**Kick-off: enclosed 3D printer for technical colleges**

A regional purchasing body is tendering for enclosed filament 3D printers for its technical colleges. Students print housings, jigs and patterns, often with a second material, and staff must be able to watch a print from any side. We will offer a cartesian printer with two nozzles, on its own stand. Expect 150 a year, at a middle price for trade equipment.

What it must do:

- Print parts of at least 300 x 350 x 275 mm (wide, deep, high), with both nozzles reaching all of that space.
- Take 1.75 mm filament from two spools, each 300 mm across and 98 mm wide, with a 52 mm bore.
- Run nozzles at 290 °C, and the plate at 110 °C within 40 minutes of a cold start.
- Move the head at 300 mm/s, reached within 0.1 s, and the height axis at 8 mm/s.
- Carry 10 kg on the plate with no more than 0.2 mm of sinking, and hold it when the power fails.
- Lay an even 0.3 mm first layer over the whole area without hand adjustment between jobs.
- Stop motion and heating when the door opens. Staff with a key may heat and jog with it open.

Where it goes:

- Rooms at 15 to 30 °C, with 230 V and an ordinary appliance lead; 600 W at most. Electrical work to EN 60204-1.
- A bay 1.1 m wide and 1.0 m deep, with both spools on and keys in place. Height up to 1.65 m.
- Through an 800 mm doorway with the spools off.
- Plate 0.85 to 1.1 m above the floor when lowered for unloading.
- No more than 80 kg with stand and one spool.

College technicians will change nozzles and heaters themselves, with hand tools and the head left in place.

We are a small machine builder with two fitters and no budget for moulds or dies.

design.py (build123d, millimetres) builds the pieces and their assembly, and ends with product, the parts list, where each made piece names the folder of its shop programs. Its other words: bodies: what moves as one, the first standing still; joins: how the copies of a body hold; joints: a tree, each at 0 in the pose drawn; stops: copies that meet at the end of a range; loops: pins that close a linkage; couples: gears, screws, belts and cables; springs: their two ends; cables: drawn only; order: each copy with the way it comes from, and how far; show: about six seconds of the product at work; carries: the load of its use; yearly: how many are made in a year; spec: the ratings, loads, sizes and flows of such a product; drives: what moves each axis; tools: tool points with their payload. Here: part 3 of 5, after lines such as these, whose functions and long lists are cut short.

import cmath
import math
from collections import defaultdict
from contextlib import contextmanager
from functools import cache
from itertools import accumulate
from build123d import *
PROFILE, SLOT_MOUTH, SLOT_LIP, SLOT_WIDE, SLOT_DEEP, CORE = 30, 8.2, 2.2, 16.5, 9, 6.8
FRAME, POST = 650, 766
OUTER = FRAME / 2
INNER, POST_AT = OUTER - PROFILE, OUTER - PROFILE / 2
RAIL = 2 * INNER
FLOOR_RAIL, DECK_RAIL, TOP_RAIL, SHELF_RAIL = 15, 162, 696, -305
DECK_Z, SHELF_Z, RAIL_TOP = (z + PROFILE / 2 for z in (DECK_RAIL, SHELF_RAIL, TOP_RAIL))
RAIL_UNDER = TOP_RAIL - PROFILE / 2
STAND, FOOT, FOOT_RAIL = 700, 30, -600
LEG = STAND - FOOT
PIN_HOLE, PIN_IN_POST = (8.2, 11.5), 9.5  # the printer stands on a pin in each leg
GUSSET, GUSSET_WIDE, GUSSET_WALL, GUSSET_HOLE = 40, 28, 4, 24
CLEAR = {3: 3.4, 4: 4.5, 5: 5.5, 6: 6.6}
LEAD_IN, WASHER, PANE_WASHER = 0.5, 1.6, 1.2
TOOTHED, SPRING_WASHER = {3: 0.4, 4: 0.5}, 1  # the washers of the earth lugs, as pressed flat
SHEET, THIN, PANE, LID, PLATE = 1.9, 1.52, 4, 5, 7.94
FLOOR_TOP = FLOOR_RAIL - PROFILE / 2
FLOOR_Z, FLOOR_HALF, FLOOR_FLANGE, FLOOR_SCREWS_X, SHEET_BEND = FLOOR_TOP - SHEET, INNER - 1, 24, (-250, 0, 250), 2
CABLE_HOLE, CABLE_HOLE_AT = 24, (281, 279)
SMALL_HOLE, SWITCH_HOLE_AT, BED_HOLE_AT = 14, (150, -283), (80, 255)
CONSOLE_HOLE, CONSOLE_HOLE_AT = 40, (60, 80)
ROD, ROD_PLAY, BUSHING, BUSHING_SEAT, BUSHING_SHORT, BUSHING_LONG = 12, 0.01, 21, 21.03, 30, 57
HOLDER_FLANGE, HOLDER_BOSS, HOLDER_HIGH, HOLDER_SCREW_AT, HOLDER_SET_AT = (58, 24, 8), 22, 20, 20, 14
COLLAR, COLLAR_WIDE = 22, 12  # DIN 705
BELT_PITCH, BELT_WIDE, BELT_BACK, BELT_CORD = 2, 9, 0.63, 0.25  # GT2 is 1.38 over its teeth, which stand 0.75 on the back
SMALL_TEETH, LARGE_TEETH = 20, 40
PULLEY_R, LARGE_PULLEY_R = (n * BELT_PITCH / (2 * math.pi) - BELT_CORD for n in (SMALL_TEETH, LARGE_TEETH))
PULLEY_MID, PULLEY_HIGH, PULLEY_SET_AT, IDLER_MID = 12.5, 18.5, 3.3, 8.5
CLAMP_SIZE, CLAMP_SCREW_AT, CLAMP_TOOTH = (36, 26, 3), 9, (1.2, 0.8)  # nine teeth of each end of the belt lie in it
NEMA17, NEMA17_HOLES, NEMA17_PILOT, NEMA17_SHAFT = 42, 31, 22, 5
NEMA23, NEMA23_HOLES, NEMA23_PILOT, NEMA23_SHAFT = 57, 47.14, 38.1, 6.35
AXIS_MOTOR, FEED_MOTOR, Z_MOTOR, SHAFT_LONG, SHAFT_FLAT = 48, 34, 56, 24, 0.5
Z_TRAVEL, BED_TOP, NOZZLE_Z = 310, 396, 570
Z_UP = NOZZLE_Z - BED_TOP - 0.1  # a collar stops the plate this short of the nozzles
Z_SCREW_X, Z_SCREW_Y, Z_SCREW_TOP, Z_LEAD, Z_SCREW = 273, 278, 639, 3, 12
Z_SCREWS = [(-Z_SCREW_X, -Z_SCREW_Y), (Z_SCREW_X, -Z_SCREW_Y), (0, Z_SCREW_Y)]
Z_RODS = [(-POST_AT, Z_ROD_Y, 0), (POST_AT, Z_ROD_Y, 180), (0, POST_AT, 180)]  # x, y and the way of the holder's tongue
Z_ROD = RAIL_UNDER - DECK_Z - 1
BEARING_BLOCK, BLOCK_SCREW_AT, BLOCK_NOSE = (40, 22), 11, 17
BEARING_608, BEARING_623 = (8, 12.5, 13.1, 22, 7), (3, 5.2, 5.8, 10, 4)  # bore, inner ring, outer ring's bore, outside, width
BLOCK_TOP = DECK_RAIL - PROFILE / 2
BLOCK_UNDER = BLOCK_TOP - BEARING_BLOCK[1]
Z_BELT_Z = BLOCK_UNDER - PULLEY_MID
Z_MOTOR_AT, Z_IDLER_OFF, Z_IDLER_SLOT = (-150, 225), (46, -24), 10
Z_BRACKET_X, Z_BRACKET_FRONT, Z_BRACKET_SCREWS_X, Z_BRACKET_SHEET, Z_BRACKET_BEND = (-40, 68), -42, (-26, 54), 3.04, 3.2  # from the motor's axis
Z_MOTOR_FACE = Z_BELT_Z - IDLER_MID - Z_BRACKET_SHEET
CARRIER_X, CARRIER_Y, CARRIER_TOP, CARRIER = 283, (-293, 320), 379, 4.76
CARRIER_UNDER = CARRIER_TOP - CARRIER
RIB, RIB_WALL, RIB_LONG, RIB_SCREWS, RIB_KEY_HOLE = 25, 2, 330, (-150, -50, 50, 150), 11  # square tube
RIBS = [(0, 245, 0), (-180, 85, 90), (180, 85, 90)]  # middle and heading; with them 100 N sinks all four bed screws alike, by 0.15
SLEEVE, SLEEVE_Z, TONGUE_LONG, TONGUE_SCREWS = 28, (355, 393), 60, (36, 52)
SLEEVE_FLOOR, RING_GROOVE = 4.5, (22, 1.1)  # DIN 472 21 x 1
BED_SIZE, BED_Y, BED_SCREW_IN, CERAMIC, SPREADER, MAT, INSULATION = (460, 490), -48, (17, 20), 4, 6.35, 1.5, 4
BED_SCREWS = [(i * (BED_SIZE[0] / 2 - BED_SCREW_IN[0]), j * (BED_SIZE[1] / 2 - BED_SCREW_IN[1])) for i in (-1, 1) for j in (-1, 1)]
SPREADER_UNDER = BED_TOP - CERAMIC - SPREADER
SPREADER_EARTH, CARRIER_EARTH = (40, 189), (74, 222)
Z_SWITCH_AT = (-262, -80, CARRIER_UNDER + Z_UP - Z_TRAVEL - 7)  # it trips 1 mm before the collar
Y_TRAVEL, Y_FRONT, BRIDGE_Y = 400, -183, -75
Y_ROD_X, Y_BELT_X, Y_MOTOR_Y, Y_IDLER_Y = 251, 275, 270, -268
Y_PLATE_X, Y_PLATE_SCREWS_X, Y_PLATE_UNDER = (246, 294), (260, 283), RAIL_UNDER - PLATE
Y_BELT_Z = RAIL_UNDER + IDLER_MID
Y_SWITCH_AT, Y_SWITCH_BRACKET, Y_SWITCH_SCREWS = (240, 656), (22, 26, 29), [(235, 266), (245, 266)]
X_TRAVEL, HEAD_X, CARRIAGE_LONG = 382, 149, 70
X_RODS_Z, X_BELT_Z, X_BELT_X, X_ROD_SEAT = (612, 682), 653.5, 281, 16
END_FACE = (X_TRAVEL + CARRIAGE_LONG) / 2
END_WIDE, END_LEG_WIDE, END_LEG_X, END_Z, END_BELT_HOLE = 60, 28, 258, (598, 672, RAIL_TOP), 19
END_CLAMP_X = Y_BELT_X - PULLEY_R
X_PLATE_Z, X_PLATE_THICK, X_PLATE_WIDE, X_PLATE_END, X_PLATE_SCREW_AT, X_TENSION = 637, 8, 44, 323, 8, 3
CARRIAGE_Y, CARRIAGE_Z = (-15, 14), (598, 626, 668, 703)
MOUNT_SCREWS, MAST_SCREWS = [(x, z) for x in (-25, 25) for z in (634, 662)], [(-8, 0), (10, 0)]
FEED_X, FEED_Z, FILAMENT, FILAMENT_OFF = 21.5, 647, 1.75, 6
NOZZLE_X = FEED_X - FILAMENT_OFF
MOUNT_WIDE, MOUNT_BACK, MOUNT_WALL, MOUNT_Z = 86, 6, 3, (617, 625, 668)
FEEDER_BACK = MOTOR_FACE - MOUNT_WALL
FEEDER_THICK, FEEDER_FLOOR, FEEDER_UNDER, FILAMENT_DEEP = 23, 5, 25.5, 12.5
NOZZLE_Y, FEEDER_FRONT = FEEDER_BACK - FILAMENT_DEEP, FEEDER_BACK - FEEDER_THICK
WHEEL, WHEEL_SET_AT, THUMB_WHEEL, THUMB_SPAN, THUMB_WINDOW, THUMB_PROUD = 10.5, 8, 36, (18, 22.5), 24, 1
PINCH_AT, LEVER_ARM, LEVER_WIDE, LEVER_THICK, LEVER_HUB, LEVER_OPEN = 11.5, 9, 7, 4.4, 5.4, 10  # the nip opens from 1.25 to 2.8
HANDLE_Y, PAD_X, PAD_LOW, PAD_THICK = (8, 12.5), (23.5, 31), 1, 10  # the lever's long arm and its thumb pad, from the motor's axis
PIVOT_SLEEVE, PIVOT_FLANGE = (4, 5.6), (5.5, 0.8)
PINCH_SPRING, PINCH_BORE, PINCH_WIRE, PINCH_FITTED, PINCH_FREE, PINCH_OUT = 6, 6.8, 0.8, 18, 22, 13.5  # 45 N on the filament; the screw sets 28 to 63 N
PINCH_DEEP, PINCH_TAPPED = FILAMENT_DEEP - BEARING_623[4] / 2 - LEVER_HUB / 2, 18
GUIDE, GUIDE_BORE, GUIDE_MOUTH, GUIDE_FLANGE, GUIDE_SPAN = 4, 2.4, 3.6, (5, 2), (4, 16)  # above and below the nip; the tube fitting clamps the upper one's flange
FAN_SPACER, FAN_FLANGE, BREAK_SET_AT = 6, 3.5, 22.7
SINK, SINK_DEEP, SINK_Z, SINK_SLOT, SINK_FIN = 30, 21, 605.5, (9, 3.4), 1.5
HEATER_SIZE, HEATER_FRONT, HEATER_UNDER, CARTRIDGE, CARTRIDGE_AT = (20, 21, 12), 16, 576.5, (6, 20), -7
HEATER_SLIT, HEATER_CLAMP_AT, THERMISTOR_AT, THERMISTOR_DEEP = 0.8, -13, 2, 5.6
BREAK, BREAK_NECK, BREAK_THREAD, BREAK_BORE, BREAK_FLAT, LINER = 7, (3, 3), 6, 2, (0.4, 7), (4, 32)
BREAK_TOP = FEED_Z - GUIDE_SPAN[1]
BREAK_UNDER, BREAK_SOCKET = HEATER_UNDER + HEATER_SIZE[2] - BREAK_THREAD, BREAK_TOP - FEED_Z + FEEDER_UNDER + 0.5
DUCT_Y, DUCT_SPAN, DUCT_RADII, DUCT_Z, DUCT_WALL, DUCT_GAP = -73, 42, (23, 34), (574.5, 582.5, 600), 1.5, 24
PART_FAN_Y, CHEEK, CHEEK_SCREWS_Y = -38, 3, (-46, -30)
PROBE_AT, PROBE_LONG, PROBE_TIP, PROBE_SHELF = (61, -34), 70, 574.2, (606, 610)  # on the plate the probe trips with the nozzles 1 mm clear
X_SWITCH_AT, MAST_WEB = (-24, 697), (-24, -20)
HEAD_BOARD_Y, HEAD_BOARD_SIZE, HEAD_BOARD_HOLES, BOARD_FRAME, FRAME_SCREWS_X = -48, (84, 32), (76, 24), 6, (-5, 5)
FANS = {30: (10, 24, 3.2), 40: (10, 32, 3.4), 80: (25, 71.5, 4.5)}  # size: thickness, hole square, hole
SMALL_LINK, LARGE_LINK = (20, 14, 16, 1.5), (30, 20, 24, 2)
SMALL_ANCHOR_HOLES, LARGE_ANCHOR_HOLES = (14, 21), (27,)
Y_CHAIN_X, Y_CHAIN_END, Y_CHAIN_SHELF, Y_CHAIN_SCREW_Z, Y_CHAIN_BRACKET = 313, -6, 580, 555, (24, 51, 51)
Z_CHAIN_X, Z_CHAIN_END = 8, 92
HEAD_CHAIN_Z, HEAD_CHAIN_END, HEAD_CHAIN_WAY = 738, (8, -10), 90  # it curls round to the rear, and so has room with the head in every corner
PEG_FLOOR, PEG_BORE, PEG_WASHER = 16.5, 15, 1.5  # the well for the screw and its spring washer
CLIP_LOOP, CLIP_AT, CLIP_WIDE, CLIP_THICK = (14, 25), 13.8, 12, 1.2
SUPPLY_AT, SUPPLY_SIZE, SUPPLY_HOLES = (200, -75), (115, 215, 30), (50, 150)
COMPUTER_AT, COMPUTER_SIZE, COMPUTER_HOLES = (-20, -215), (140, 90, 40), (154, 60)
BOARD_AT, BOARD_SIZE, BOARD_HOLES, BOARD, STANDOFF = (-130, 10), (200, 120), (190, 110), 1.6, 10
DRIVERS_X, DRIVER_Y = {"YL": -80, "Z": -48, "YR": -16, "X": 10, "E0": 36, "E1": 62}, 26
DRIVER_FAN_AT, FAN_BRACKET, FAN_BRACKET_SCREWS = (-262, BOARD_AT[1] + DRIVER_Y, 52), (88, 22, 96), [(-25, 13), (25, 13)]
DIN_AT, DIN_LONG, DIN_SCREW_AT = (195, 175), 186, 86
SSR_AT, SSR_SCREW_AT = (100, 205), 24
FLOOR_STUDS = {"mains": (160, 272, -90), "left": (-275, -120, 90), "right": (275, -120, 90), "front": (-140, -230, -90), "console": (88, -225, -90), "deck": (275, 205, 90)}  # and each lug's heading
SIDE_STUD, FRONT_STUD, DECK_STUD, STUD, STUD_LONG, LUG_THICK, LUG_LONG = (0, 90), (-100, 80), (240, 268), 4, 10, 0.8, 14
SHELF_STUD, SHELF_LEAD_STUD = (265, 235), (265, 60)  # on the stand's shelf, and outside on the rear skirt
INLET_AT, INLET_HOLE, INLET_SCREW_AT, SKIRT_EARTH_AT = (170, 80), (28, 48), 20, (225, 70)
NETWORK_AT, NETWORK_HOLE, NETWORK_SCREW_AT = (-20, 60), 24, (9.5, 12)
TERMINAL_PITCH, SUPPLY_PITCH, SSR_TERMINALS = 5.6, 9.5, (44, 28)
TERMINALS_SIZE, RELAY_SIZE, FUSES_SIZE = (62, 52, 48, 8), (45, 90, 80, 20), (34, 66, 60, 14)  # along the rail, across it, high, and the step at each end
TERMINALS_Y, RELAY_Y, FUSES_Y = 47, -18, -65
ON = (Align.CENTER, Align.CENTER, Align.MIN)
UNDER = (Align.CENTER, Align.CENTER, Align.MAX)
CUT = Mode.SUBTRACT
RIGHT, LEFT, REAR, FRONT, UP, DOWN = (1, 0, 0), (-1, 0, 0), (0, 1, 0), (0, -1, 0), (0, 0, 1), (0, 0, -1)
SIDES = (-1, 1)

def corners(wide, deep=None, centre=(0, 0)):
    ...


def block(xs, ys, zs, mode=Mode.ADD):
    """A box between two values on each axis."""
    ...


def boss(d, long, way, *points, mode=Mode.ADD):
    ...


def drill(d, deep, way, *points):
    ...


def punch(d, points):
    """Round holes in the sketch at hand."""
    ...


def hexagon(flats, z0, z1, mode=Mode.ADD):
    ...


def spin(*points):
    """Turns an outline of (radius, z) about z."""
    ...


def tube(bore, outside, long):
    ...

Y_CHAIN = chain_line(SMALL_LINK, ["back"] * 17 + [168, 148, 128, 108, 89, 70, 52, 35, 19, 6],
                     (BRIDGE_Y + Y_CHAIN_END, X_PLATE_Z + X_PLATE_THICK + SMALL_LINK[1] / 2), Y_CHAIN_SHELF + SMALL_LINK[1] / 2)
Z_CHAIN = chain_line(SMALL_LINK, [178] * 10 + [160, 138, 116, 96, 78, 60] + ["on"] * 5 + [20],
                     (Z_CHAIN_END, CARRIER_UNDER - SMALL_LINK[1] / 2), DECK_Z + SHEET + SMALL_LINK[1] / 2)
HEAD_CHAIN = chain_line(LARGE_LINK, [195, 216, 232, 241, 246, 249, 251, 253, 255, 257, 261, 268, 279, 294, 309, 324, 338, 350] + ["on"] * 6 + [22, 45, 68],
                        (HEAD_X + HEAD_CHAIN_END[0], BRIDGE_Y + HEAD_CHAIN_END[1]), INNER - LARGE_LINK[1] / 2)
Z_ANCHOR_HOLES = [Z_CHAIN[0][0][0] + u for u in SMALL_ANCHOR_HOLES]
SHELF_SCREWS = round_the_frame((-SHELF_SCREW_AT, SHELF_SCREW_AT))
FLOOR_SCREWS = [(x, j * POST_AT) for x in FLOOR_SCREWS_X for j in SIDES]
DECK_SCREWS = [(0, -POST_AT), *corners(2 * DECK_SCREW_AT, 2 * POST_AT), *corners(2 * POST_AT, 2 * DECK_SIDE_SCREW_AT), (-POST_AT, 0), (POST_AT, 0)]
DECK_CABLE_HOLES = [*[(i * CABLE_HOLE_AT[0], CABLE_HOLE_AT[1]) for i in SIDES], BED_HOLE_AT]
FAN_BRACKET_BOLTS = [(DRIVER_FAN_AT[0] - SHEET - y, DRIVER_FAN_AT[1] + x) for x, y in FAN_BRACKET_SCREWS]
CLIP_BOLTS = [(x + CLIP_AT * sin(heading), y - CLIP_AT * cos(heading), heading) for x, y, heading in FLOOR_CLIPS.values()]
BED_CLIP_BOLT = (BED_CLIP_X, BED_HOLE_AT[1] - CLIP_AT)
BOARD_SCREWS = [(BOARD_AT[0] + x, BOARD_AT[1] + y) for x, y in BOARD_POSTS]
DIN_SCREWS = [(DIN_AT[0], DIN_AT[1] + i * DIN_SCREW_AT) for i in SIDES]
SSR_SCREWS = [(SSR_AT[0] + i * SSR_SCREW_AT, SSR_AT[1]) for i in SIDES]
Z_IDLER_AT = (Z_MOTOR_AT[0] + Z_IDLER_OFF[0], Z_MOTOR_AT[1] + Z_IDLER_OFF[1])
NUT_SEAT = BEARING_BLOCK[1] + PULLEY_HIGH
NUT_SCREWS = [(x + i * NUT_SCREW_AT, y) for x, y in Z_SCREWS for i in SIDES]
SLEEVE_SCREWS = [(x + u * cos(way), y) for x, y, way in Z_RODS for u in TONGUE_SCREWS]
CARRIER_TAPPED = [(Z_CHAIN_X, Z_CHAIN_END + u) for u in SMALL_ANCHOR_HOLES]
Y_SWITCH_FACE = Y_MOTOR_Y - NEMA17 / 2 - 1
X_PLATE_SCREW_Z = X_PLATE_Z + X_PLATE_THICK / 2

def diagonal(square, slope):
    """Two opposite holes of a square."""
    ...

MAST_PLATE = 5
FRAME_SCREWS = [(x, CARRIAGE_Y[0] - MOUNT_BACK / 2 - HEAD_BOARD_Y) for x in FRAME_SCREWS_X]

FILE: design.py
@cache
def make_din_rail():  # EN 60715, 35 x 7.5
    with BuildPart() as part:
        block((-13.5, 13.5), (-DIN_LONG / 2, DIN_LONG / 2), (0, 7.5))
        block((-17.5, 17.5), (-DIN_LONG / 2, DIN_LONG / 2), (6.5, 7.5))
        block((-12.5, 12.5), (-DIN_LONG / 2, DIN_LONG / 2), (1, 7.5), CUT)
        drill(CLEAR[4], 1, UP, *[(0, i * DIN_SCREW_AT, 0) for i in SIDES])
    return part.part


def rail_unit(wide, long, high, step):
    """A unit whose clip grips the mounting rail, with a row of terminals on a step at each end."""
    with BuildPart() as part:
        block((-long / 2, long / 2), (-wide / 2, wide / 2), (4, high - step))
        block((14 - long / 2, long / 2 - 14), (-wide / 2, wide / 2), (4, high))
        block((-17.5, 17.5), (-wide, wide), (6.5, 7.5), CUT)
        block((-16, 16), (-wide, wide), (0, 7.5), CUT)
        with Locations((0, 0, high - step)), GridLocations(long - 14, TERMINAL_PITCH, 2, int(wide / TERMINAL_PITCH)):
            Hole(1.8, 3)
    return part.part


@cache
def make_safety_relay():
    return rail_unit(*RELAY_SIZE)


@cache
def make_terminals():
    return rail_unit(*TERMINALS_SIZE)


@cache
def make_fuse_terminals():
    return rail_unit(*FUSES_SIZE)


@cache
def make_bed_relay():
    with BuildPart() as part:
        Box(58, 45, 23, align=ON)
        for i in SIDES:
            block((i * 18, i * 29), (-6, 6), (3, 23), CUT)
            drill(CLEAR[4], 3, UP, (i * SSR_SCREW_AT, 0, 0))
        boss(7, 2, UP, *[(x, y, 23) for x, y in corners(*SSR_TERMINALS)])
    return part.part


@cache
def make_mains_inlet():  # IEC 60320 C14 with switch and fuse
    wide, high = INLET_HOLE
    with BuildPart() as part:
        with BuildSketch():
            RectangleRounded(2 * INLET_SCREW_AT + 10, high + 10, 5)
            punch(CLEAR[3], [(i * INLET_SCREW_AT, 0) for i in SIDES])
        extrude(amount=3)
        Box(wide - 1, high - 1, 26, align=UNDER)
        block((-12, 12), (-21, -4), (-13, 3), CUT)
        block((-9, 9), (9, 21), (3, 6))
        for x, y in ((-7, -14), (7, -14), (0, -10)):
            block((x - 1, x + 1), (y - 2, y + 2), (-13, -1))
    return part.part


@cache
def make_network_socket():  # RJ45 in a D-size shell
    with BuildPart() as part:
        with BuildSketch():
            RectangleRounded(26, 31, 3)
            punch(CLEAR[3], [(i * NETWORK_SCREW_AT[0], -i * NETWORK_SCREW_AT[1]) for i in SIDES])
        extrude(amount=2)
        Cylinder(NETWORK_HOLE / 2 - 0.4, 30, align=UNDER)
        block((-6, 6), (-5, 5), (-14, 2), CUT)
    return part.part


def grommet(hole, sheet):
    r = hole / 2
    with BuildPart() as part:
        spin((r - 1.5, -1.5), (r + 1.5, -1.5), (r + 1.5, 0), (r, 0), (r, sheet), (r + 1.5, sheet), (r + 1.5, sheet + 1.5), (r - 1.5, sheet + 1.5))
    return part.part


@cache
def make_large_grommet():
    return grommet(CABLE_HOLE, SHEET)


@cache
def make_small_grommet():
    return grommet(SMALL_HOLE, SHEET)


@cache
def make_console_grommet():
    return grommet(CONSOLE_HOLE, SHEET)


# ======== Fasteners

HEADS = {  # thread: head across, head high, key or cross recess
    "ISO7380": {3: (5.7, 1.65, 2), 4: (7.6, 2.2, 2.5), 5: (9.5, 2.75, 3), 6: (10.5, 3.3, 4), 8: (14, 4.4, 5)},
    "ISO4762": {3: (5.5, 3, 2.5), 4: (7, 4, 3), 5: (8.5, 5, 4), 6: (10, 6, 5)},
    "ISO7045": {3: (5.6, 2.4, 3)},
    "ISO7046": {5: (10, 2.5, 5)},
    "ISO4026": {3: (3, 0, 1.5), 4: (4, 0, 2), 6: (6, 0, 3), 8: (8, 0, 4)},
    "TAPPING": {2.9: (5.5, 2.4, 2)},
}
NUTS = {"ISO4032": {3: (5.5, 2.4), 4: (7, 3.2), 5: (8, 4.7), 6: (10, 5.2), 8: (13, 6.8)}, "ISO10511": {3: (5.5, 4), 4: (7, 5), 5: (8, 6.2), 8: (13, 9.2)}, "ISO4035": {8: (13, 4), 12: (18, 6)}}


@cache
def make_screw(standard, d, long):
    across, high, key = HEADS[standard][d]
    r, top = d / 2, 0 if standard in ("ISO7046", "ISO4026") else high
    head = {
        "ISO4762": [(r, 0), (across / 2, 0), (across / 2, high * 0.9), (across * 0.45, high)],
        "ISO7045": [(r, 0), (across / 2, 0), (across / 2, high * 0.6), (across * 0.32, high)],
        "ISO7046": [(r, -high), (across / 2, 0)],
        "ISO4026": [(r, 0)],
    }.get(standard, [(r, 0), (across / 2, 0), (across / 2, high * 0.15), (across * 0.41, high * 0.6), (key * 0.62, high)])
    with BuildPart() as part:
        spin((0, -long), (r * 0.8, -long), (r, d * 0.1 - long), *head, (0, top))
        if standard in ("ISO7045", "ISO7046"):
            with Locations((0, 0, top)), PolarLocations(0, 2, angular_range=180):
                Box(key, key / 4, 0.6 * high, align=UNDER, mode=CUT)
        else:
            hexagon(key, top - (0.6 * high or 0.4 * d), top, CUT)
    return part.part


@cache
def make_nut(standard, d):
    flats, high = NUTS[standard][d]
    with BuildPart() as part:
        hexagon(flats, 0, high)
        drill(d, high, UP, (0, 0, 0))
    return part.part


@cache
def make_slot_nut():
    """Hammer nut M6 for slot 8, turned across its slot, which runs along x; z = 0 is the profile's face.
    Its spring stands on the slot's floor and keeps it where it is set, in an upright slot too. The coil is drawn as the tube that it fills."""
    with BuildPart() as part:
        spin((3, -7.2), (3.3, -7.2), (3.3, -SLOT_DEEP), (3.9, -SLOT_DEEP), (3.9, -7.2), (5.6, -7.2), (8, -4.8), (8, -SLOT_LIP), (3.9, -SLOT_LIP), (3.9, -0.6), (3, -0.6))
        Box(7.9, SLOT_WIDE, 20, mode=Mode.INTERSECT)
    return part.part


@cache
def make_standoff():
    return tube(3, 4.2, STANDOFF)


@cache
def make_earth_stud():  # self-clinching, flush with the outer face
    with BuildPart() as part:
        spin((0, 0), (STUD / 2, 0), (STUD / 2, STUD_LONG - 0.5), (STUD / 2 - 0.5, STUD_LONG), (0, STUD_LONG))
    return part.part


@cache
def make_nylon_washer():
    return tube(4.3, 9, 0.8)


@cache
def make_pane_washer():
    return tube(6.4, 14, PANE_WASHER)


@cache
def make_toothed_washer(d):  # DIN 6798 A; its teeth are left off
    return tube({3: 3.2, 4: 4.3}[d], 2 * d, TOOTHED[d])


@cache
def make_spring_washer():  # DIN 6796
    return tube(4.3, 9, SPRING_WASHER)


@cache
def make_peg_washer():  # DIN 6796, as pressed flat: it follows the acetal and the pane as they settle
    return tube(6.4, 14, PEG_WASHER)


@cache
def make_lid_washer():
    return tube(8.4, 16, WASHER)


@cache
def make_mast_washer():
    return tube(6.4, 12, WASHER)


# ======== Where each copy sits, in the order of assembly
# Set screws, and the screws and plain nuts of head, bridge and Z drive, go in with threadlocker, but for those of the hot ends and pinch springs.
# The short screws, which clamp less than one diameter, are bought with a nylon patch in the thread; it holds when a panel is refitted, and does acrylic no harm.
# Each bolt through a pane has a lock nut, which stays when the acrylic settles.
# "glue" at a bushing is retaining compound. The panes' screws take 1 Nm over the drag of their patch, which puts 8 MPa on the acrylic under their washers.

PLACES, BODIES, JOINS, JOINTS, COUPLES, LOOPS, ORDER = defaultdict(list), defaultdict(list, frame=[]), [], [], [], [], []
BENCH = [ORDER]
FASTENERS = {}
SCREW_NAMES = {"ISO7380": "Button screw", "ISO4762": "Cap screw", "ISO7045": "Pan screw", "ISO7046": "Countersunk screw", "ISO4026": "Set screw", "TAPPING": "Tapping screw"}
NUT_NAMES = {"ISO4032": "Nut", "ISO10511": "Lock nut", "ISO4035": "Thin nut"}
PATCHED = {"ISO7380": ("M3x6", "M3x8", "M4x6", "M4x8", "M4x10", "M5x10", "M6x10", "M6x12", "M8x20"), "ISO4762": ("M5x6",)}


def at(x=0, y=0, z=0, up=UP, along=None):
    """A place in the printer: a piece's z axis points "up", its x axis "along"."""
    return Plane((x, y, z + STAND), x_dir=along or (REAR if abs(up[0]) else RIGHT), z_dir=up).location


def point(place, *local):
    return [round(v, 3) for v in (place * Pos(*local)).position]


def axis(place, way=UP):
    return [round(a - b, 3) + 0 for a, b in zip((place * Pos(way)).position, place.position)]


def on(place, points, z=0):
    return [place * Pos(x, y, z) for x, y in points]


def toward(place, way):
    """The same place, with its z axis turned along one of its own directions."""
    return place * Plane((0, 0, 0), z_dir=way).location


def copy(piece, place, body="frame"):
    PLACES[piece].append(place)
    BODIES[body].append(name := f"{piece}-{len(PLACES[piece])}")
    return name


def step(names, way, travel, **words):
    BENCH[-1].append({"put": list(names), "from": list(way), "travel": travel, **words})


def put(piece, *places, body="frame", way=None, travel=40):
    """Copies of a piece, one after the other. They come along their own z axis, unless a way is given."""
    names = [copy(piece, place, body) for place in places]
    for name, place in zip(names, places):
        step([name], way or axis(place), travel)
    return names if len(names) > 1 else names[0]


@contextmanager
def built_aside(name, way, travel, *further):
    """A group is built on the bench, and comes in along its way; further moves lead to that from outside."""
    BENCH.append([])
    yield
    ORDER.append({"group": name, "steps": BENCH.pop()})
    if further:
        BENCH[-1].append({"put": ["@" + name], "path": [[travel * u for u in way], *further]})
    else:
        step(["@" + name], way, travel)


def thread(d, start, end, male=False, pitch=None):
    return {"male": male, "d": d, "pitch": pitch or {3: 0.5, 4: 0.7, 5: 0.8, 6: 1, 8: 1.25}[d], "from": list(start), "to": list(end)}


def screw(standard, d, long, *places, body="frame", deep=0):
    size = f"{'' if standard == 'TAPPING' else 'M'}{d}x{long}"
    FASTENERS[piece := f"{SCREW_NAMES[standard]} {size}"] = {"bought": f"{standard} {size}", "finish": "black steel" if standard == "ISO4026" else "stainless steel"}
    if size in PATCHED.get(standard, ()):
        FASTENERS[piece]["bought"] += " with nylon patch DIN 267-28"
    if standard == "ISO7046":
        FASTENERS[piece] |= {"bought": f"cross-recessed countersunk screw {size}, ISO 7046", "material": "stainless steel", "threads": [thread(d, (0, 0, -HEADS[standard][d][1]), (0, 0, -long), True)]}
    return put(piece, *places, body=body, travel=deep + long + 4)


def nut(standard, d, *places, body="frame", travel=14):
    FASTENERS[piece := f"{NUT_NAMES[standard]} M{d}"] = {"bought": f"{standard} M{d}{'x1' if standard == 'ISO4035' else ''}", "finish": "stainless steel"}
    return put(piece, *places, body=body, travel=travel)


def bolt(standard, d, long, grip, *places, body="frame", lock_nut=False):
    """Screws whose heads bear on the places, each with its nut behind the grip."""
    screw(standard, d, long, *places, body=body)
    nut("ISO10511" if lock_nut else "ISO4032", d, *[toward(place * Pos(0, 0, -grip), DOWN) for place in places], body=body, travel=long - grip + 2)


def slot_nuts(*places):
    """Hammer nuts go in through the slot's mouth and take a quarter turn. x of each place runs along its slot."""
    for place in places:
        step([copy("Slot nut", place)], axis(place), 10, turn={"at": point(place, 0, 0, 0), "axis": axis(place), "angle": 90})


def slot_screws(thick, *places, standard="ISO7380", deep=0):
    screw(standard, 6, 2 * round(thick / 2) + 8, *[place * Pos(0, 0, thick) for place in places], deep=deep)


def hinge(name, on_body, place, **words):
    JOINTS.append({"name": name, "type": "hinge", "on": on_body, "moves": name, "at": point(place, 0, 0, 0), "axis": axis(place), **words})


def join(how, *pairs):
    JOINS.extend([a, b, how] for a, b in pairs)


LUG_SEAT, LUG_STACK = TOOTHED[STUD], TOOTHED[STUD] + LUG_THICK + SPRING_WASHER


def earth_lug(place, body="frame", sprung=True):
    """A lug on bare or masked metal: a toothed washer bites between the two, and a spring washer keeps them pressed. x runs along the lug. Gives the place of the nut or head."""
    put("Toothed washer M4", place, body=body, travel=12)
    put("Earth lug", place * Pos(0, 0, LUG_SEAT), body=body, travel=12)
    if sprung:
        put("Spring washer", place * Pos(0, 0, LUG_SEAT + LUG_THICK), body=body, travel=12)
    return place * Pos(0, 0, LUG_STACK if sprung else LUG_SEAT + LUG_THICK)


def earth_bolt(place):
    """The place is on a sheet's inner face."""
    screw("ISO7380", STUD, 10, toward(place * Pos(0, 0, -SHEET), DOWN))
    nut("ISO4032", STUD, earth_lug(place))


def earth_stud(sheet, place):
    """A flush stud. The place is on the outer face; z runs inward and x along the lug."""
    join("press", (put("Earth stud", place, way=axis(place, DOWN), travel=12), sheet))
    nut("ISO4032", STUD, earth_lug(place * Pos(0, 0, SHEET)))


def bolted_clips(*places):
    put("Cable clip", *places)
    bolt("ISO7380", 6, 12, SHEET + 2 * CLIP_THICK, *[place * Pos(0, 0, 2 * CLIP_THICK) for place in places])


def slot_clips(*places, turn=0):
    slot_nuts(*places)
    put("Cable clip", *[place * Rot(0, 0, turn) for place in places])
    slot_screws(2 * CLIP_THICK, *places)


def side(turn):
    """The frame's front, or the side that far round from it."""
    return Rot(0, 0, turn)


def rail(turn, z):
    """A rail with its end screws, whose heads slide down the slots of two posts."""
    place = side(turn) * at(0, -POST_AT, z, RIGHT)
    put("Rail", place)
    screw("ISO7380", 8, 20, *[toward(place, (0, 0, i)) * Pos(0, 0, RAIL / 2 + SLOT_LIP) for i in SIDES])


def on_rails(points, z):
    """Places on top of a square of rails."""
    return [at(x, y, z, along=RIGHT if abs(y) > abs(x) else REAR) for x, y in points]


def on_side(turn, points):
    """Places on the outer slots of one side of the frame."""
    return [side(turn) * at(x, -OUTER, z, FRONT, UP if abs(x) == POST_AT else RIGHT) for x, z in points]


def motor(kind, name, place, on_body, flat=0):
    """A stepper motor, whose rotor is a body of its own."""
    names = [copy(f"{kind} motor", place, on_body), copy(f"{kind} rotor", place * Rot(0, 0, flat), name)]
    hinge(name, on_body, place)
    return names


def pulley_on(piece, place, shaft, body, way=UP, long=6):
    name = put(piece, place, body=body, way=way, travel=34)
    screw("ISO4026", 3, long, toward(place * Pos(shaft / 2 - SHAFT_FLAT + long, 0, PULLEY_SET_AT), RIGHT), body=body)
    return name


def axis_motor(name, face, belt_above, on_body):
    """An X or Y motor, which comes from below with its pulley already on."""
    with built_aside(f"{name} with pulley", DOWN, 30):
        step(motor("Axis", name, face, on_body), DOWN, 30)
        return pulley_on("Axis pulley", face * Pos(0, 0, belt_above - PULLEY_MID), NEMA17_SHAFT, name)


def idler(name, place, on_body, way=UP):
    sleeve, wheel = copy("Idler sleeve", place, on_body), copy("Idler", place, name)
    step([sleeve, wheel], way, 40)
    hinge(name, on_body, place)
    return wheel


def bearing(size, place, outer_body, inner_body, way, travel=20):
    rings = [copy(f"Bearing {size} outer", place, outer_body), copy(f"Bearing {size} inner", place, inner_body)]
    step(rings, way, travel)
    return rings


def wound(piece, place, body="frame"):
    BENCH[-1].append({"put": [name := copy(piece, place, body)], "in_place": "wound"})
    return name


def holder_screws(place):
    return on(place, [(i * HOLDER_SCREW_AT, 0) for i in SIDES])


def holder_set_screw(place):
    screw("ISO4026", 4, 6, toward(place * Pos(0, (ROD - ROD_PLAY) / 2 + 6, HOLDER_SET_AT), REAR))


def collar(place, way, travel):
    name = put("Collar", place, way=way, travel=travel)
    screw("ISO4026", 6, 6, toward(place * Pos(0, (ROD - ROD_PLAY) / 2 + 6, COLLAR_WIDE / 2), REAR))
    return name


TURNS = (0, 90, 180, 270)
BRIDGE, HEAD = at(0, BRIDGE_Y), at(HEAD_X, BRIDGE_Y)
FRONT_TOP_RAIL, SIDE_TOP_RAILS = "Rail-17", ("Rail-19", "Rail-20")
MM_A_TURN = SMALL_TEETH * BELT_PITCH

def build_stand():
    put("Leg", *on(at(z=-LEG), corners(2 * POST_AT)))
    for k, (x, y) in enumerate(corners(2 * POST_AT)):
        with built_aside(f"foot {k + 1}", DOWN, 30):
            put("Foot", at(x, y, -STAND))
            nut("ISO4032", 8, at(x, y, -LEG - NUTS["ISO4032"][8][1]), travel=30)
    for z in (FOOT_RAIL, SHELF_RAIL):
        for turn in TURNS:
            with built_aside(f"stand rail {z} {turn}", UP, 30 - z):
                rail(turn, z)
    gussets = [side(turn) * at(i * INNER, -POST_AT, SHELF_RAIL - PROFILE / 2, DOWN, (-i, 0, 0)) for turn in TURNS for i in SIDES]
    seats = [g * s for g in gussets for s in (Pos(GUSSET_HOLE, 0, 0), Plane((0, 0, GUSSET_HOLE), x_dir=UP, z_dir=RIGHT).location)]
    slot_nuts(*seats)
    put("Gusset", *gussets)
    slot_screws(GUSSET_WALL, *seats, deep=GUSSET)
    slot_nuts(*(seats := on_rails(SHELF_SCREWS, SHELF_Z)))
    with built_aside("shelf", UP, 320):
        earth_stud(put("Shelf", at(z=SHELF_Z)), at(*SHELF_STUD, SHELF_Z, UP, REAR))
    slot_screws(SHEET, *seats)


def build_base():
    screw("ISO4026", 8, 25, *on(at(z=PIN_IN_POST), corners(2 * POST_AT)))
    join("rests", *[(post, f"Leg-{k + 1}") for k, post in enumerate(put("Post", *on(at(), corners(2 * POST_AT))))])
    for turn in TURNS:
        with built_aside(f"floor rail {turn}", UP, POST):
            rail(turn, FLOOR_RAIL)
    for turn in TURNS:
        with built_aside(f"deck rail {turn}", UP, POST):
            rail(turn, DECK_RAIL)
    for k, (x, y) in enumerate(Z_SCREWS):
        place = at(x, y, BLOCK_TOP, along=RIGHT if y > 0 else LEFT)
        slot_nuts(*(seats := [at(x + i * BLOCK_SCREW_AT, math.copysign(POST_AT, y), BLOCK_TOP, DOWN) for i in SIDES]))
        with built_aside(f"screw bearing {k + 1}", DOWN, 20):
            housing = put("Bearing block", place)
            join("press", (bearing(608, place * Pos(0, 0, -BEARING_608[4]), "frame", f"z screw {k + 1}", UP)[0], housing))
        slot_screws(BEARING_BLOCK[1], *seats, standard="ISO4762")
        hinge(f"z screw {k + 1}", "frame", place)
    slot_nuts(*(seats := [at(Z_MOTOR_AT[0] + x, INNER, DECK_RAIL, FRONT) for x in Z_BRACKET_SCREWS_X]))
    with built_aside("Z drive", FRONT, 30):
        put("Z motor bracket", bracket := at(*Z_MOTOR_AT, Z_MOTOR_FACE))
        step(motor("Z", "z motor", face := bracket * Rot(0, 0, 180), "frame"), DOWN, 90)
        bolt("ISO4762", 4, 12, Z_BRACKET_SHEET + 5, *[toward(hole, DOWN) for hole in on(face, corners(NEMA23_HOLES), -5)])
        pulley_on("Z motor pulley", at(*Z_MOTOR_AT, BLOCK_UNDER, DOWN, LEFT), NEMA23_SHAFT, "z motor", long=5)
        idler("z idler", sleeve := at(*Z_IDLER_AT, Z_BELT_Z - IDLER_MID), "frame")
        bolt("ISO7380", 5, 25, 2 * IDLER_MID + Z_BRACKET_SHEET, sleeve * Pos(0, 0, 2 * IDLER_MID))
    screw("ISO7380", 6, 10, *[seat_ * Pos(0, 0, Z_BRACKET_SHEET) for seat_ in seats])
    slot_clips(at(SWITCH_HOLE_AT[0] + CLIP_AT, -INNER, DECK_RAIL, REAR), turn=90)
    slot_nuts(*(seats := on_rails(DECK_SCREWS, DECK_Z)))
    with built_aside("deck", UP, POST):
        earth_stud(put("Deck", at(z=DECK_Z)), at(*DECK_STUD, DECK_Z + SHEET, DOWN, FRONT))
        grommets = [*put("Large grommet", *on(at(z=DECK_Z), DECK_CABLE_HOLES), travel=10), put("Small grommet", at(*SWITCH_HOLE_AT, DECK_Z), travel=10)]
        join("snap", *[(g, "Deck-1") for g in grommets])
        put("Probe", at(*Z_SWITCH_AT, DOWN), way=UP, travel=30)
        nut("ISO4035", 12, at(*Z_SWITCH_AT[:2], DECK_Z + SHEET), travel=70)
        nut("ISO4035", 12, at(*Z_SWITCH_AT[:2], DECK_Z, DOWN), travel=30)
        put("Small anchor", at(Z_CHAIN_X, *Z_CHAIN[0][0], RIGHT, FRONT))
        bolt("ISO7380", 3, 8, SHEET + SMALL_LINK[3], *[at(Z_CHAIN_X, y, DECK_Z + SHEET + SMALL_LINK[3]) for y in Z_ANCHOR_HOLES])
        bolted_clips(at(*BED_CLIP_BOLT, DECK_Z + SHEET))
    slot_screws(SHEET, *seats)


def build_floor():
    """The electronics are built and wired on the bench, and go in last. The leads to the frame are joined with the floor drawn out on the shelf."""
    floor = at(z=FLOOR_TOP)
    slot_nuts(*(seats := [at(x, y, FLOOR_TOP, DOWN) for x, y in FLOOR_SCREWS]))
    with built_aside("floor", DOWN, 110, (0, -FRAME - 50, 0)):
        sheet = put("Floor", at(z=FLOOR_Z))
        join("press", *[(s, sheet) for s in put("Standoff", *on(at(z=FLOOR_Z), BOARD_SCREWS), way=DOWN)])
        with built_aside("motion board", UP, 40):
            board = put("Motion board", place := at(*BOARD_AT, FLOOR_Z + STANDOFF))
            join("solder", *[(driver, board) for driver in put("Stepper driver", *on(place, [(x, DRIVER_Y) for x in DRIVERS_X.values()], BOARD))])
        screw("ISO7380", 3, 8, *on(at(z=FLOOR_Z + STANDOFF + BOARD), BOARD_SCREWS))
        with built_aside("driver fan", UP, 40):
            put("Fan bracket", at(*DRIVER_FAN_AT[:2], FLOOR_TOP, DOWN, FRONT))
            put("Large fan", fan_seat := at(*DRIVER_FAN_AT, RIGHT))
            bolt("ISO7380", 4, 35, SHEET + FANS[80][0], *[toward(hole, DOWN) for hole in on(fan_seat, corners(FANS[80][1]), -SHEET)])
        bolt("ISO7380", 4, 10, 2 * SHEET, *on(floor, FAN_BRACKET_BOLTS, SHEET))
        put("Power supply", floor * Pos(SUPPLY_AT))
        screw("ISO7380", 4, 6, *[at(x, y, FLOOR_Z, DOWN) for x, y in corners(*SUPPLY_HOLES, SUPPLY_AT)])
        put("Computer", floor * Pos(COMPUTER_AT))
        bolt("ISO7380", 4, 10, SHEET + 2, *on(floor, corners(*COMPUTER_HOLES, COMPUTER_AT), 2))
        put("Bed relay", floor * Pos(SSR_AT))
        bolt("ISO7380", 4, 10, SHEET + 3, *on(floor, SSR_SCREWS, 3))
        mounting_rail = put("Mounting rail", floor * Pos(DIN_AT))
        for piece, y in (("Fuse terminals", FUSES_Y), ("Safety relay", RELAY_Y), ("Terminals", TERMINALS_Y)):
            join("clamp", (put(piece, floor * Pos(DIN_AT[0], DIN_AT[1] + y), way=REAR, travel=DIN_LONG), mounting_rail))
        bolt("ISO7380", 4, 8, SHEET + 1, *on(floor, DIN_SCREWS, 1))
        for x, y, heading in FLOOR_STUDS.values():
            earth_bolt(floor * Pos(x, y) * Rot(0, 0, heading))
        bolted_clips(*[floor * Pos(x, y) * Rot(0, 0, heading) for x, y, heading in CLIP_BOLTS])
    slot_screws(SHEET, *seats)


def z_holder(x, y, z, up):
    """A Z rod's holder on a rail, with its set screw toward the right or the rear."""
    return at(x, y, z, up, tuple(Vector(RIGHT if x else REAR).cross(Vector(up))))


def build_z_axis():
    for k, (x, y) in enumerate(Z_SCREWS):
        body, along = f"z screw {k + 1}", (0, -math.copysign(1, y), 0)
        shaft = put("Lead screw", at(x, y, BLOCK_TOP, along=along), body=body, travel=100)
        put("Bearing spacer", at(x, y, BLOCK_UNDER + BEARING_608[4]), body=body, way=DOWN, travel=60)
        bearing(608, at(x, y, BLOCK_UNDER), "frame", body, DOWN, travel=40)
        pulley_on("Screw pulley", at(x, y, BLOCK_UNDER, DOWN, along), BEARING_608[0], body, DOWN)
        nut("ISO10511", 8, at(x, y, BLOCK_TOP - NUT_SEAT, DOWN), body=body)
        COUPLES.append({"follows": body, "drive": "z", "ratio": -360 / Z_LEAD, "between": [shaft, f"Lead nut-{k + 1}"], "unit": True})
    z_belt = wound("Z belt", at(z=Z_BELT_Z))
    COUPLES.append({"follows": "z motor", "drive": "z screw 1", "between": ["Z motor pulley-1", "Screw pulley-1"], "belt": z_belt})
    COUPLES.append({"follows": "z idler", "drive": "z screw 1", "between": ["Idler-1", "Screw pulley-1"], "belt": z_belt, "crossed": True})
    feet = [z_holder(x, y, DECK_Z, UP) for x, y, tongue in Z_RODS]
    slot_nuts(*(seats := [s for foot in feet for s in holder_screws(foot)]))
    put("Rod foot", *feet)
    slot_screws(HOLDER_FLANGE[2], *seats)
    put("Z rod", *[at(x, y, DECK_Z + Z_ROD / 2) for x, y, tongue in Z_RODS])
    for foot in feet:
        holder_set_screw(foot)
    collar(at(0, POST_AT, SLEEVE_Z[0] + Z_UP - Z_TRAVEL - COLLAR_WIDE, along=FRONT), UP, Z_ROD)
    bed, top = at(0, BED_Y), at(z=CARRIER_TOP)
    with built_aside("bed", UP, 420):
        put("Carrier", at(z=CARRIER_UNDER), body="bed")
        for x, y, heading in RIBS:
            put("Carrier rib", rib := at(x, y, CARRIER_UNDER) * Rot(0, 0, heading), body="bed", way=DOWN)
            screw("ISO4762", 5, 6, *[toward(rib * Pos(u, 0, -RIB_WALL), DOWN) for u in RIB_SCREWS], body="bed", deep=RIB)
        put("Lead nut", *on(at(z=CARRIER_UNDER), Z_SCREWS), body="bed", way=DOWN)
        screw("ISO7380", 4, 16, *on(top, NUT_SCREWS), body="bed")
        for x, y, tongue in Z_RODS:
            holder = put("Bushing holder", at(x, y, SLEEVE_Z[0]) * Rot(0, 0, tongue), body="bed", way=DOWN)
            join("press", (put("Short bushing", seat_ := at(x, y, SLEEVE_Z[0] + SLEEVE_FLOOR), body="bed"), holder))
            join("snap", (put("Retaining ring", seat_ * Pos(0, 0, BUSHING_SHORT + 0.05), body="bed"), holder))
        screw("ISO7380", 5, 20, *on(top, SLEEVE_SCREWS), body="bed")
        put("Bed anchor", at(Z_CHAIN_X, *Z_CHAIN[0][-1], RIGHT, REAR), body="bed", way=DOWN)
        screw("ISO7380", 3, 6, *[at(x, y, CARRIER_UNDER - SMALL_LINK[3], DOWN) for x, y in CARRIER_TAPPED], body="bed")
        screw("ISO7380", 4, 16, earth_lug(at(*CARRIER_EARTH, CARRIER_TOP, UP, FRONT), "bed", sprung=False), body="bed")
        nut("ISO4032", 4, earth_lug(at(*CARRIER_EARTH, CARRIER_UNDER, DOWN, FRONT), "bed"), body="bed")
        put("Bed spacer", *on(bed, BED_SCREWS, CARRIER_TOP), body="bed")
        with built_aside("hot plate", UP, 40):
            spreader = put("Heat spreader", bed * Pos(0, 0, SPREADER_UNDER), body="bed")
            mat = put("Heater mat", bed * Pos(0, 0, SPREADER_UNDER), body="bed", way=DOWN)
            join("glue", (mat, spreader), (put("Insulation", bed * Pos(0, 0, SPREADER_UNDER - MAT - INSULATION), body="bed", way=DOWN), mat))
            screw("ISO7380", 4, 8, earth_lug(at(*SPREADER_EARTH, SPREADER_UNDER, DOWN), "bed"), body="bed")
        put("Print plate", bed * Pos(0, 0, BED_TOP - CERAMIC), body="bed")
        put("Nylon washer", *on(bed, BED_SCREWS[:3], BED_TOP), body="bed")
        put("Probe target", bed * Pos(*BED_SCREWS[3], BED_TOP), body="bed")
        screw("ISO7380", 4, 30, *on(bed, BED_SCREWS[:3], BED_TOP + 0.8), bed * Pos(*BED_SCREWS[3], BED_TOP + THIN), body="bed")
        nut("ISO10511", 4, *[at(x, BED_Y + y, CARRIER_UNDER, DOWN) for x, y in BED_SCREWS], body="bed", travel=18)
    collar(at(0, POST_AT, SLEEVE_Z[1] + Z_UP, along=FRONT), UP, 160)
    JOINTS.append({"name": "z", "type": "slide", "on": "frame", "moves": "bed", "at": point(at(), 0, POST_AT, CARRIER_TOP), "axis": UP, "range": [Z_UP - Z_TRAVEL, Z_UP]})


def build_feeder(i, name):
    """A feed motor in the mount, with its feeder, pinch lever, wheel and fan."""
    back, inboard, lever = HEAD * Pos(i * FEED_X, FEEDER_BACK, FEED_Z) * Rot(90, 0, 0), -i, f"{name} lever"
    in_way = lambda y, way: toward(back * Pos(inboard * FILAMENT_OFF, y, FILAMENT_DEEP), way)
    step(motor("Feed", f"{name} feed", back * Pos(0, 0, -MOUNT_WALL), "head", -90), UP, 50)
    with built_aside(f"{name} feeder", FRONT, 40):
        housing = put(f"{name.title()} feeder", back, body="head")
        put("Pinch lever", back * Pos(inboard * PINCH_AT, 0, PINCH_DEEP) * Rot(0, 90 + 90 * i, 0), body=lever, way=FRONT)
        put("Pivot sleeve", pivot := back * Pos(inboard * PINCH_AT, LEVER_ARM, FEEDER_FLOOR), body="head")
        screw("ISO4762", 3, 10, pivot * Pos(0, 0, PIVOT_SLEEVE[1] + PIVOT_FLANGE[1]), body="head")
        roller = back * Pos(inboard * PINCH_AT, 0, FILAMENT_DEEP - BEARING_623[4] / 2)
        bearing(623, roller, f"{name} roller", lever, FRONT)
        screw("ISO4762", 3, 8, roller * Pos(0, 0, BEARING_623[4]), body=lever)
        spring = toward(back * Pos(i * PINCH_OUT, HANDLE_Y[0] - PINCH_FITTED, PINCH_DEEP), REAR)
        SPRINGS.append({"copy": put("Pinch spring", spring, body="head", way=DOWN), "from": ["head", point(spring, 0, 0, 0)], "to": [lever, point(spring, 0, 0, PINCH_FITTED)]})
        screw("ISO4026", 8, 10, toward(spring * Pos(0, 0, -10), DOWN), body="head", deep=6)
        for j, way in zip(SIDES, (REAR, FRONT)):
            join("press", (put("Filament guide", in_way(j * GUIDE_SPAN[1], way), body="head", way=(0, 0, j), travel=26), housing))
        put("Tube fitting", in_way(NEMA17 / 2, REAR), body="head", travel=10)
    screw("ISO4762", 3, 30, *on(back, diagonal(NEMA17_HOLES, i), FEEDER_THICK), body="head")
    hinge(lever, "head", toward(pivot, (0, 0, inboard)), range=[0, LEVER_OPEN])
    hinge(f"{name} roller", lever, roller)
    put("Feed wheel", wheel := back * Rot(0, 0, -90), body=f"{name} feed")
    screw("ISO4026", 3, 3, toward(wheel * Pos(NEMA17_SHAFT / 2 - SHAFT_FLAT + 3, 0, WHEEL_SET_AT), RIGHT), body=f"{name} feed", deep=FEEDER_UNDER)
    put("Fan spacer", back * Pos(0, 0, FEEDER_THICK) * Rot(0, 0, 45 + 45 * i), body="head")
    put("Head fan", back * Pos(0, 0, FEEDER_THICK + FAN_SPACER), body="head")
    screw("ISO4762", 3, 16, *on(back, diagonal(FANS[40][1], inboard), FEEDER_THICK + FAN_SPACER + FAN_FLANGE), body="head")


def build_hot_end(i, name):
    line = HEAD * Pos(i * NOZZLE_X, NOZZLE_Y)
    sink, heater = line * Pos(0, 0, SINK_Z) * Rot(90, 0, 0), line * Pos(0, 0, HEATER_UNDER + HEATER_SIZE[2] / 2)
    with built_aside(f"{name} hot end", DOWN, 70):
        housing = put("Heater block", heater, body="head")
        join("clamp", (put("Cartridge", toward(heater * Pos(0, CARTRIDGE_AT), (i, 0, 0)), body="head"), housing))
        screw("ISO7380", 3, 10, toward(heater * Pos(0, HEATER_CLAMP_AT, -HEATER_SIZE[2] / 2), DOWN), body="head")
        put("Thermistor", toward(heater * Pos(i * HEATER_SIZE[0] / 2, THERMISTOR_AT), (i, 0, 0)), body="head")
        put("Heat break", line * Pos(0, 0, BREAK_UNDER), body="head")
        put("Nozzle", line * Pos(0, 0, NOZZLE_Z), body="head", way=DOWN)
        put("Liner", line * Pos(0, 0, BREAK_TOP - LINER[1]), body="head")
        put("Heat sink", sink, body="head", way=UP, travel=50)
        screw("ISO4026", 3, 6, toward(sink * Pos(0, 0, -BREAK / 2 - 5.99), DOWN), body="head")
    screw("ISO4026", 3, 6, line * Pos(0, BREAK_FLAT[0] - BREAK / 2 - 6, FEED_Z - BREAK_SET_AT) * Rot(90, 0, 0), body="head")
    put("Sink fan", sink * Pos(0, 0, SINK_DEEP / 2), body="head")
    screw("ISO7045", 3, 16, *on(sink, corners(FANS[30][1]), SINK_DEEP / 2 + FANS[30][0]), body="head")


def build_head():
    put("Extruder mount", HEAD * Pos(0, CARRIAGE_Y[0], FEED_Z), body="head")
    for i, name in zip(SIDES, ("left", "right")):
        build_feeder(i, name)
    put("Board frame", frame := HEAD * Pos(0, HEAD_BOARD_Y, MOUNT_Z[2]), body="head")
    screw("ISO7380", 3, 12, *on(frame, FRAME_SCREWS, BOARD_FRAME), body="head")
    put("Head board", frame * Pos(0, 0, BOARD_FRAME), body="head")
    screw("TAPPING", 2.9, 6.5, *on(frame, corners(*HEAD_BOARD_HOLES), BOARD_FRAME + BOARD), body="head")
    with built_aside("duct", DOWN, 60):
        put("Duct", HEAD * Pos(0, 0, DUCT_Z[0]), body="head")
        put("Head fan", part_fan := HEAD * Pos(0, PART_FAN_Y, DUCT_Z[2]), body="head")
        screw("TAPPING", 2.9, 9.5, *on(part_fan, corners(FANS[40][1]), FAN_FLANGE), body="head")
    put("Probe bracket", shelf := HEAD * Pos(*PROBE_AT, PROBE_SHELF[0]), body="head", way=RIGHT)
    for i, cheeks, long in ((-1, 1, 8), (1, 2, 12)):
        screw("ISO7380", 3, long, *[toward(HEAD * Pos(i * (MOUNT_WIDE / 2 + cheeks * CHEEK), y, (MOUNT_Z[0] + MOUNT_Z[1]) / 2), (i, 0, 0)) for y in CHEEK_SCREWS_Y], body="head")
    put("Probe", HEAD * Pos(*PROBE_AT, PROBE_TIP), body="head")
    nut("ISO4035", 12, shelf * Pos(0, 0, PROBE_SHELF[1] - PROBE_SHELF[0]) * Rot(0, 0, 30), shelf * Rot(180, 0, 30), body="head", travel=45)
    for i, name in zip(SIDES, ("left", "right")):
        build_hot_end(i, name)


def build_bridge_end(i, name):
    end = at(i * Y_ROD_X, BRIDGE_Y, TOP_RAIL, along=(i, 0, 0))
    outboard = at(i * X_BELT_X, BRIDGE_Y, X_PLATE_Z, along=(i, 0, 0))
    with built_aside(f"{name} bridge end", (i, 0, 0), 30):
        housing = put("Bridge end", end, body="bridge")
        join("glue", (put("Long bushing", toward(end, FRONT) * Pos(0, 0, -BUSHING_LONG / 2), body="bridge", travel=70), housing))
        put("X motor plate" if i > 0 else "Idler fork", outboard, body="bridge", way=(i, 0, 0))
        screw("ISO4762", 4, 30, *[at(i * (END_LEG_X - 22), BRIDGE_Y + j * X_PLATE_SCREW_AT, X_PLATE_SCREW_Z, (-i, 0, 0)) for j in SIDES], body="bridge")
        if i > 0:
            axis_motor("x motor", outboard, X_BELT_Z - X_PLATE_Z, "bridge")
            screw("ISO7380", 3, 12, *on(outboard, corners(NEMA17_HOLES), X_PLATE_THICK), body="bridge")
            put("Bridge anchor", at(Y_CHAIN_X, *Y_CHAIN[0][-1], RIGHT, REAR), body="bridge", way=UP)
            screw("ISO7380", 3, 8, *[at(Y_CHAIN_X, BRIDGE_Y + Y_CHAIN_END + u, X_PLATE_Z + X_PLATE_THICK + SMALL_LINK[3]) for u in SMALL_ANCHOR_HOLES], body="bridge")
        else:
            idler("x idler", at(-X_BELT_X, BRIDGE_Y, X_BELT_Z - IDLER_MID), "bridge", FRONT)
            screw("ISO4762", 5, 30, toward(outboard, DOWN), body="bridge")
    seat_x, reach = i * (END_FACE + X_ROD_SEAT / 2), (ROD - ROD_PLAY) / 2 + 6
    screw("ISO4026", 4, 6, at(seat_x, BRIDGE_Y - i * reach, X_RODS_Z[0], (0, -i, 0)), at(seat_x, BRIDGE_Y, X_RODS_Z[1] + reach), body="bridge")


def belt_clamp(place, body):
    name = put("Belt clamp", place, body=body, way=axis(place, RIGHT), travel=55)
    screw("ISO7380", 3, 10, *on(place, [(0, j * CLAMP_SCREW_AT) for j in SIDES], CLAMP_SIZE[2]), body=body)
    return name


def build_bridge():
    carriage = put("Carriage", HEAD * Pos(0, 0, X_BELT_Z), body="head")
    join("glue", *[(b, carriage) for b in put("Long bushing", *[at(HEAD_X + BUSHING_LONG / 2, BRIDGE_Y, z, LEFT) for z in X_RODS_Z], body="head", travel=80)])
    put("X rod", *[at(0, BRIDGE_Y, z, LEFT) for z in X_RODS_Z], body="bridge", travel=140)
    for i, name in zip(SIDES, ("left", "right")):
        build_bridge_end(i, name)
    x_belt = wound("X belt", BRIDGE * Pos(0, 0, X_BELT_Z), "bridge")
    clamp = belt_clamp(at(HEAD_X, BRIDGE_Y - PULLEY_R, X_BELT_Z, REAR), "head")
    COUPLES.append({"follows": "x motor", "drive": "x", "ratio": 360 / MM_A_TURN, "between": ["Axis pulley-1", clamp], "belt": x_belt})
    COUPLES.append({"follows": "x idler", "drive": "x motor", "between": ["Idler-2", "Axis pulley-1"], "belt": x_belt})
    with built_aside("head", FRONT, 60):
        build_head()
    screw("ISO4762", 4, 14, *[at(HEAD_X + x, BRIDGE_Y - PULLEY_R, z, REAR) for x, z in MOUNT_SCREWS], body="head")
    top, switch = HEAD * Pos(0, 0, CARRIAGE_Z[3]), lambda x, way: at(HEAD_X + x, BRIDGE_Y + X_SWITCH_AT[0], X_SWITCH_AT[1], way)
    with built_aside("mast", UP, 40):
        put("Chain mast", top, body="head")
        put("Home switch", switch(1 - CARRIAGE_LONG / 2, RIGHT), body="head")
        nut("ISO4035", 8, switch(MAST_WEB[0], LEFT), switch(MAST_WEB[1], RIGHT), body="head", travel=30)
    screw("ISO7380", 3, 10, *on(top, MAST_SCREWS, 4), body="head")
    put("Head anchor", anchor := at(*HEAD_CHAIN[0][-1], HEAD_CHAIN_Z) * Rot(0, 0, HEAD_CHAIN_WAY), body="head", way=RIGHT)
    tail = anchor * Pos(LARGE_ANCHOR_HOLES[0], LARGE_LINK[1] / 2)
    put("Mast washer", toward(tail * Pos(0, MAST_PLATE), REAR), body="head")
    bolt("ISO7380", 6, 16, LARGE_LINK[3] + MAST_PLATE + WASHER, toward(tail * Pos(0, -LARGE_LINK[3]), FRONT), body="head")
    put("Y rod", *[at(i * Y_ROD_X, 0, TOP_RAIL, REAR) for i in SIDES], travel=280)
    for i in SIDES:
        collar(at(i * Y_ROD_X, Y_FRONT - END_WIDE / 2, TOP_RAIL, FRONT), FRONT, 100)
        collar(at(i * Y_ROD_X, Y_FRONT + Y_TRAVEL + END_WIDE / 2, TOP_RAIL, REAR, LEFT), REAR, 70)
    for holder in Y_HOLDERS:
        put("Rod holder", holder, way=axis(holder, DOWN))
        holder_set_screw(holder)
    JOINTS.append({"name": "y", "type": "slide", "on": "frame", "moves": "bridge", "at": point(BRIDGE, Y_ROD_X, 0, TOP_RAIL), "axis": REAR, "range": [Y_FRONT - BRIDGE_Y, Y_FRONT + Y_TRAVEL - BRIDGE_Y]})
    JOINTS.append({"name": "x", "type": "slide", "on": "bridge", "moves": "head", "at": point(HEAD, 0, 0, X_RODS_Z[1]), "axis": RIGHT, "range": [-X_TRAVEL / 2 - HEAD_X, X_TRAVEL / 2 - HEAD_X]})


def top_rail(turn, z_rod=None):
    """An upper rail; its Z rod holder slides onto the rod as the rail comes down."""
    with built_aside(f"top rail {turn}", UP, 110):
        rail(turn, TOP_RAIL)
        if z_rod:
            holder = z_holder(*z_rod[:2], RAIL_UNDER, DOWN)
            slot_nuts(*holder_screws(holder))
            put("Rod holder", holder)
            slot_screws(HOLDER_FLANGE[2], *holder_screws(holder))
    if z_rod:
        holder_set_screw(holder)


def build_y_drive(i, name):
    flip = lambda y: at(i * Y_BELT_X, y, Y_PLATE_UNDER + PLATE / 2, (0, 0, i), (i, 0, 0))
    slot_nuts(*(seats := [at(i * x, j * POST_AT, RAIL_UNDER, DOWN) for x in Y_PLATE_SCREWS_X for j in SIDES]))
    with built_aside(f"{name} Y motor", DOWN, 30, (0, -60, 0), (i * 120, 0, 0)):
        put("Y motor plate", flip(Y_MOTOR_Y))
        face = at(i * Y_BELT_X, Y_MOTOR_Y, Y_PLATE_UNDER)
        wheel = axis_motor(f"{name} y motor", face, Y_BELT_Z - Y_PLATE_UNDER, "frame")
        screw("ISO7380", 3, 12, *on(face, corners(NEMA17_HOLES), PLATE))
        if i < 0:
            put("Y switch bracket", at(-Y_SWITCH_AT[0], Y_SWITCH_FACE, Y_PLATE_UNDER), way=DOWN)
            screw("ISO7380", 3, 8, *[at(-x, y, Y_PLATE_UNDER - SHEET, DOWN) for x, y in Y_SWITCH_SCREWS])
            switch = lambda y, way: at(-Y_SWITCH_AT[0], y, Y_SWITCH_AT[1], way)
            put("Home switch", switch(Y_FRONT + Y_TRAVEL + END_LEG_WIDE / 2 + 1, REAR), way=FRONT)
            nut("ISO4035", 8, switch(Y_SWITCH_FACE, FRONT), switch(Y_SWITCH_FACE + SHEET, REAR), travel=24)
    with built_aside(f"{name} Y idler", DOWN, 32):
        put("Y idler plate", flip(Y_IDLER_Y))
        loose = idler(f"{name} y idler", sleeve := at(i * Y_BELT_X, Y_IDLER_Y, RAIL_UNDER), "frame")
        screw("ISO7380", 5, 25, sleeve * Pos(0, 0, 2 * IDLER_MID))
    slot_screws(PLATE, *seats, standard="ISO4762")
    y_belt = wound("Y belt", at(i * Y_BELT_X, 0, Y_BELT_Z))
    clamp = belt_clamp(at(i * END_CLAMP_X, BRIDGE_Y, Y_BELT_Z, (i, 0, 0)), "bridge")
    COUPLES.append({"follows": f"{name} y motor", "drive": "y", "ratio": -i * 360 / MM_A_TURN, "between": [wheel, clamp], "belt": y_belt})
    COUPLES.append({"follows": f"{name} y idler", "drive": f"{name} y motor", "between": [loose, wheel], "belt": y_belt})


def drag_chain(name, piece, chain, place, body, closing, most, last=0, sag=0):
    """Snaps the links together from the fixed anchor to the one on the moving body, whose heading is last, and gives the way of the cables.
    A link stops at straight, and at most the other way. The first links hang from the frame and the others from the body; they meet at the second of the three closing pins."""
    (pins, headings), meet = chain, closing[1]
    links = ["frame", *[f"{name} chain {k + 1}" for k in range(len(headings))], body]
    bends = [(b - a + 180) % 360 - 180 for a, b in zip([180, *headings], [*headings, last])]
    places = [place(pin, heading) for pin, heading in zip(pins, [*headings, last])]
    for link, here in zip(links[1:-1], places):
        BENCH[-1].append({"put": [copy(piece, here, link)], "in_place": "threaded"})  # each link snaps onto the last, stud into eye
    ranges = [sorted((round(most - bend, 1), round(back - bend, 1))) for back, bend in zip([sag, *[0] * len(headings)], bends)]
    for k in range(meet):
        hinge(links[k + 1], links[k], places[k], range=ranges[k], limp=True)
    for k in range(len(headings), meet, -1):
        hinge(links[k], links[k + 1], places[k], range=[-ranges[k][1], -ranges[k][0]], limp=True)
    LOOPS.append({"between": links[meet:meet + 2], "at": point(places[meet], 0, 0, 0), "axis": axis(places[meet])})
    CHAIN_HINGES[name] = pins, bends, ranges, closing
    return [[link, point(here, math.dist(*pins[:2]) / 2, 0, 0), axis(here, RIGHT)] for link, here in zip(links[1:-1], places)]
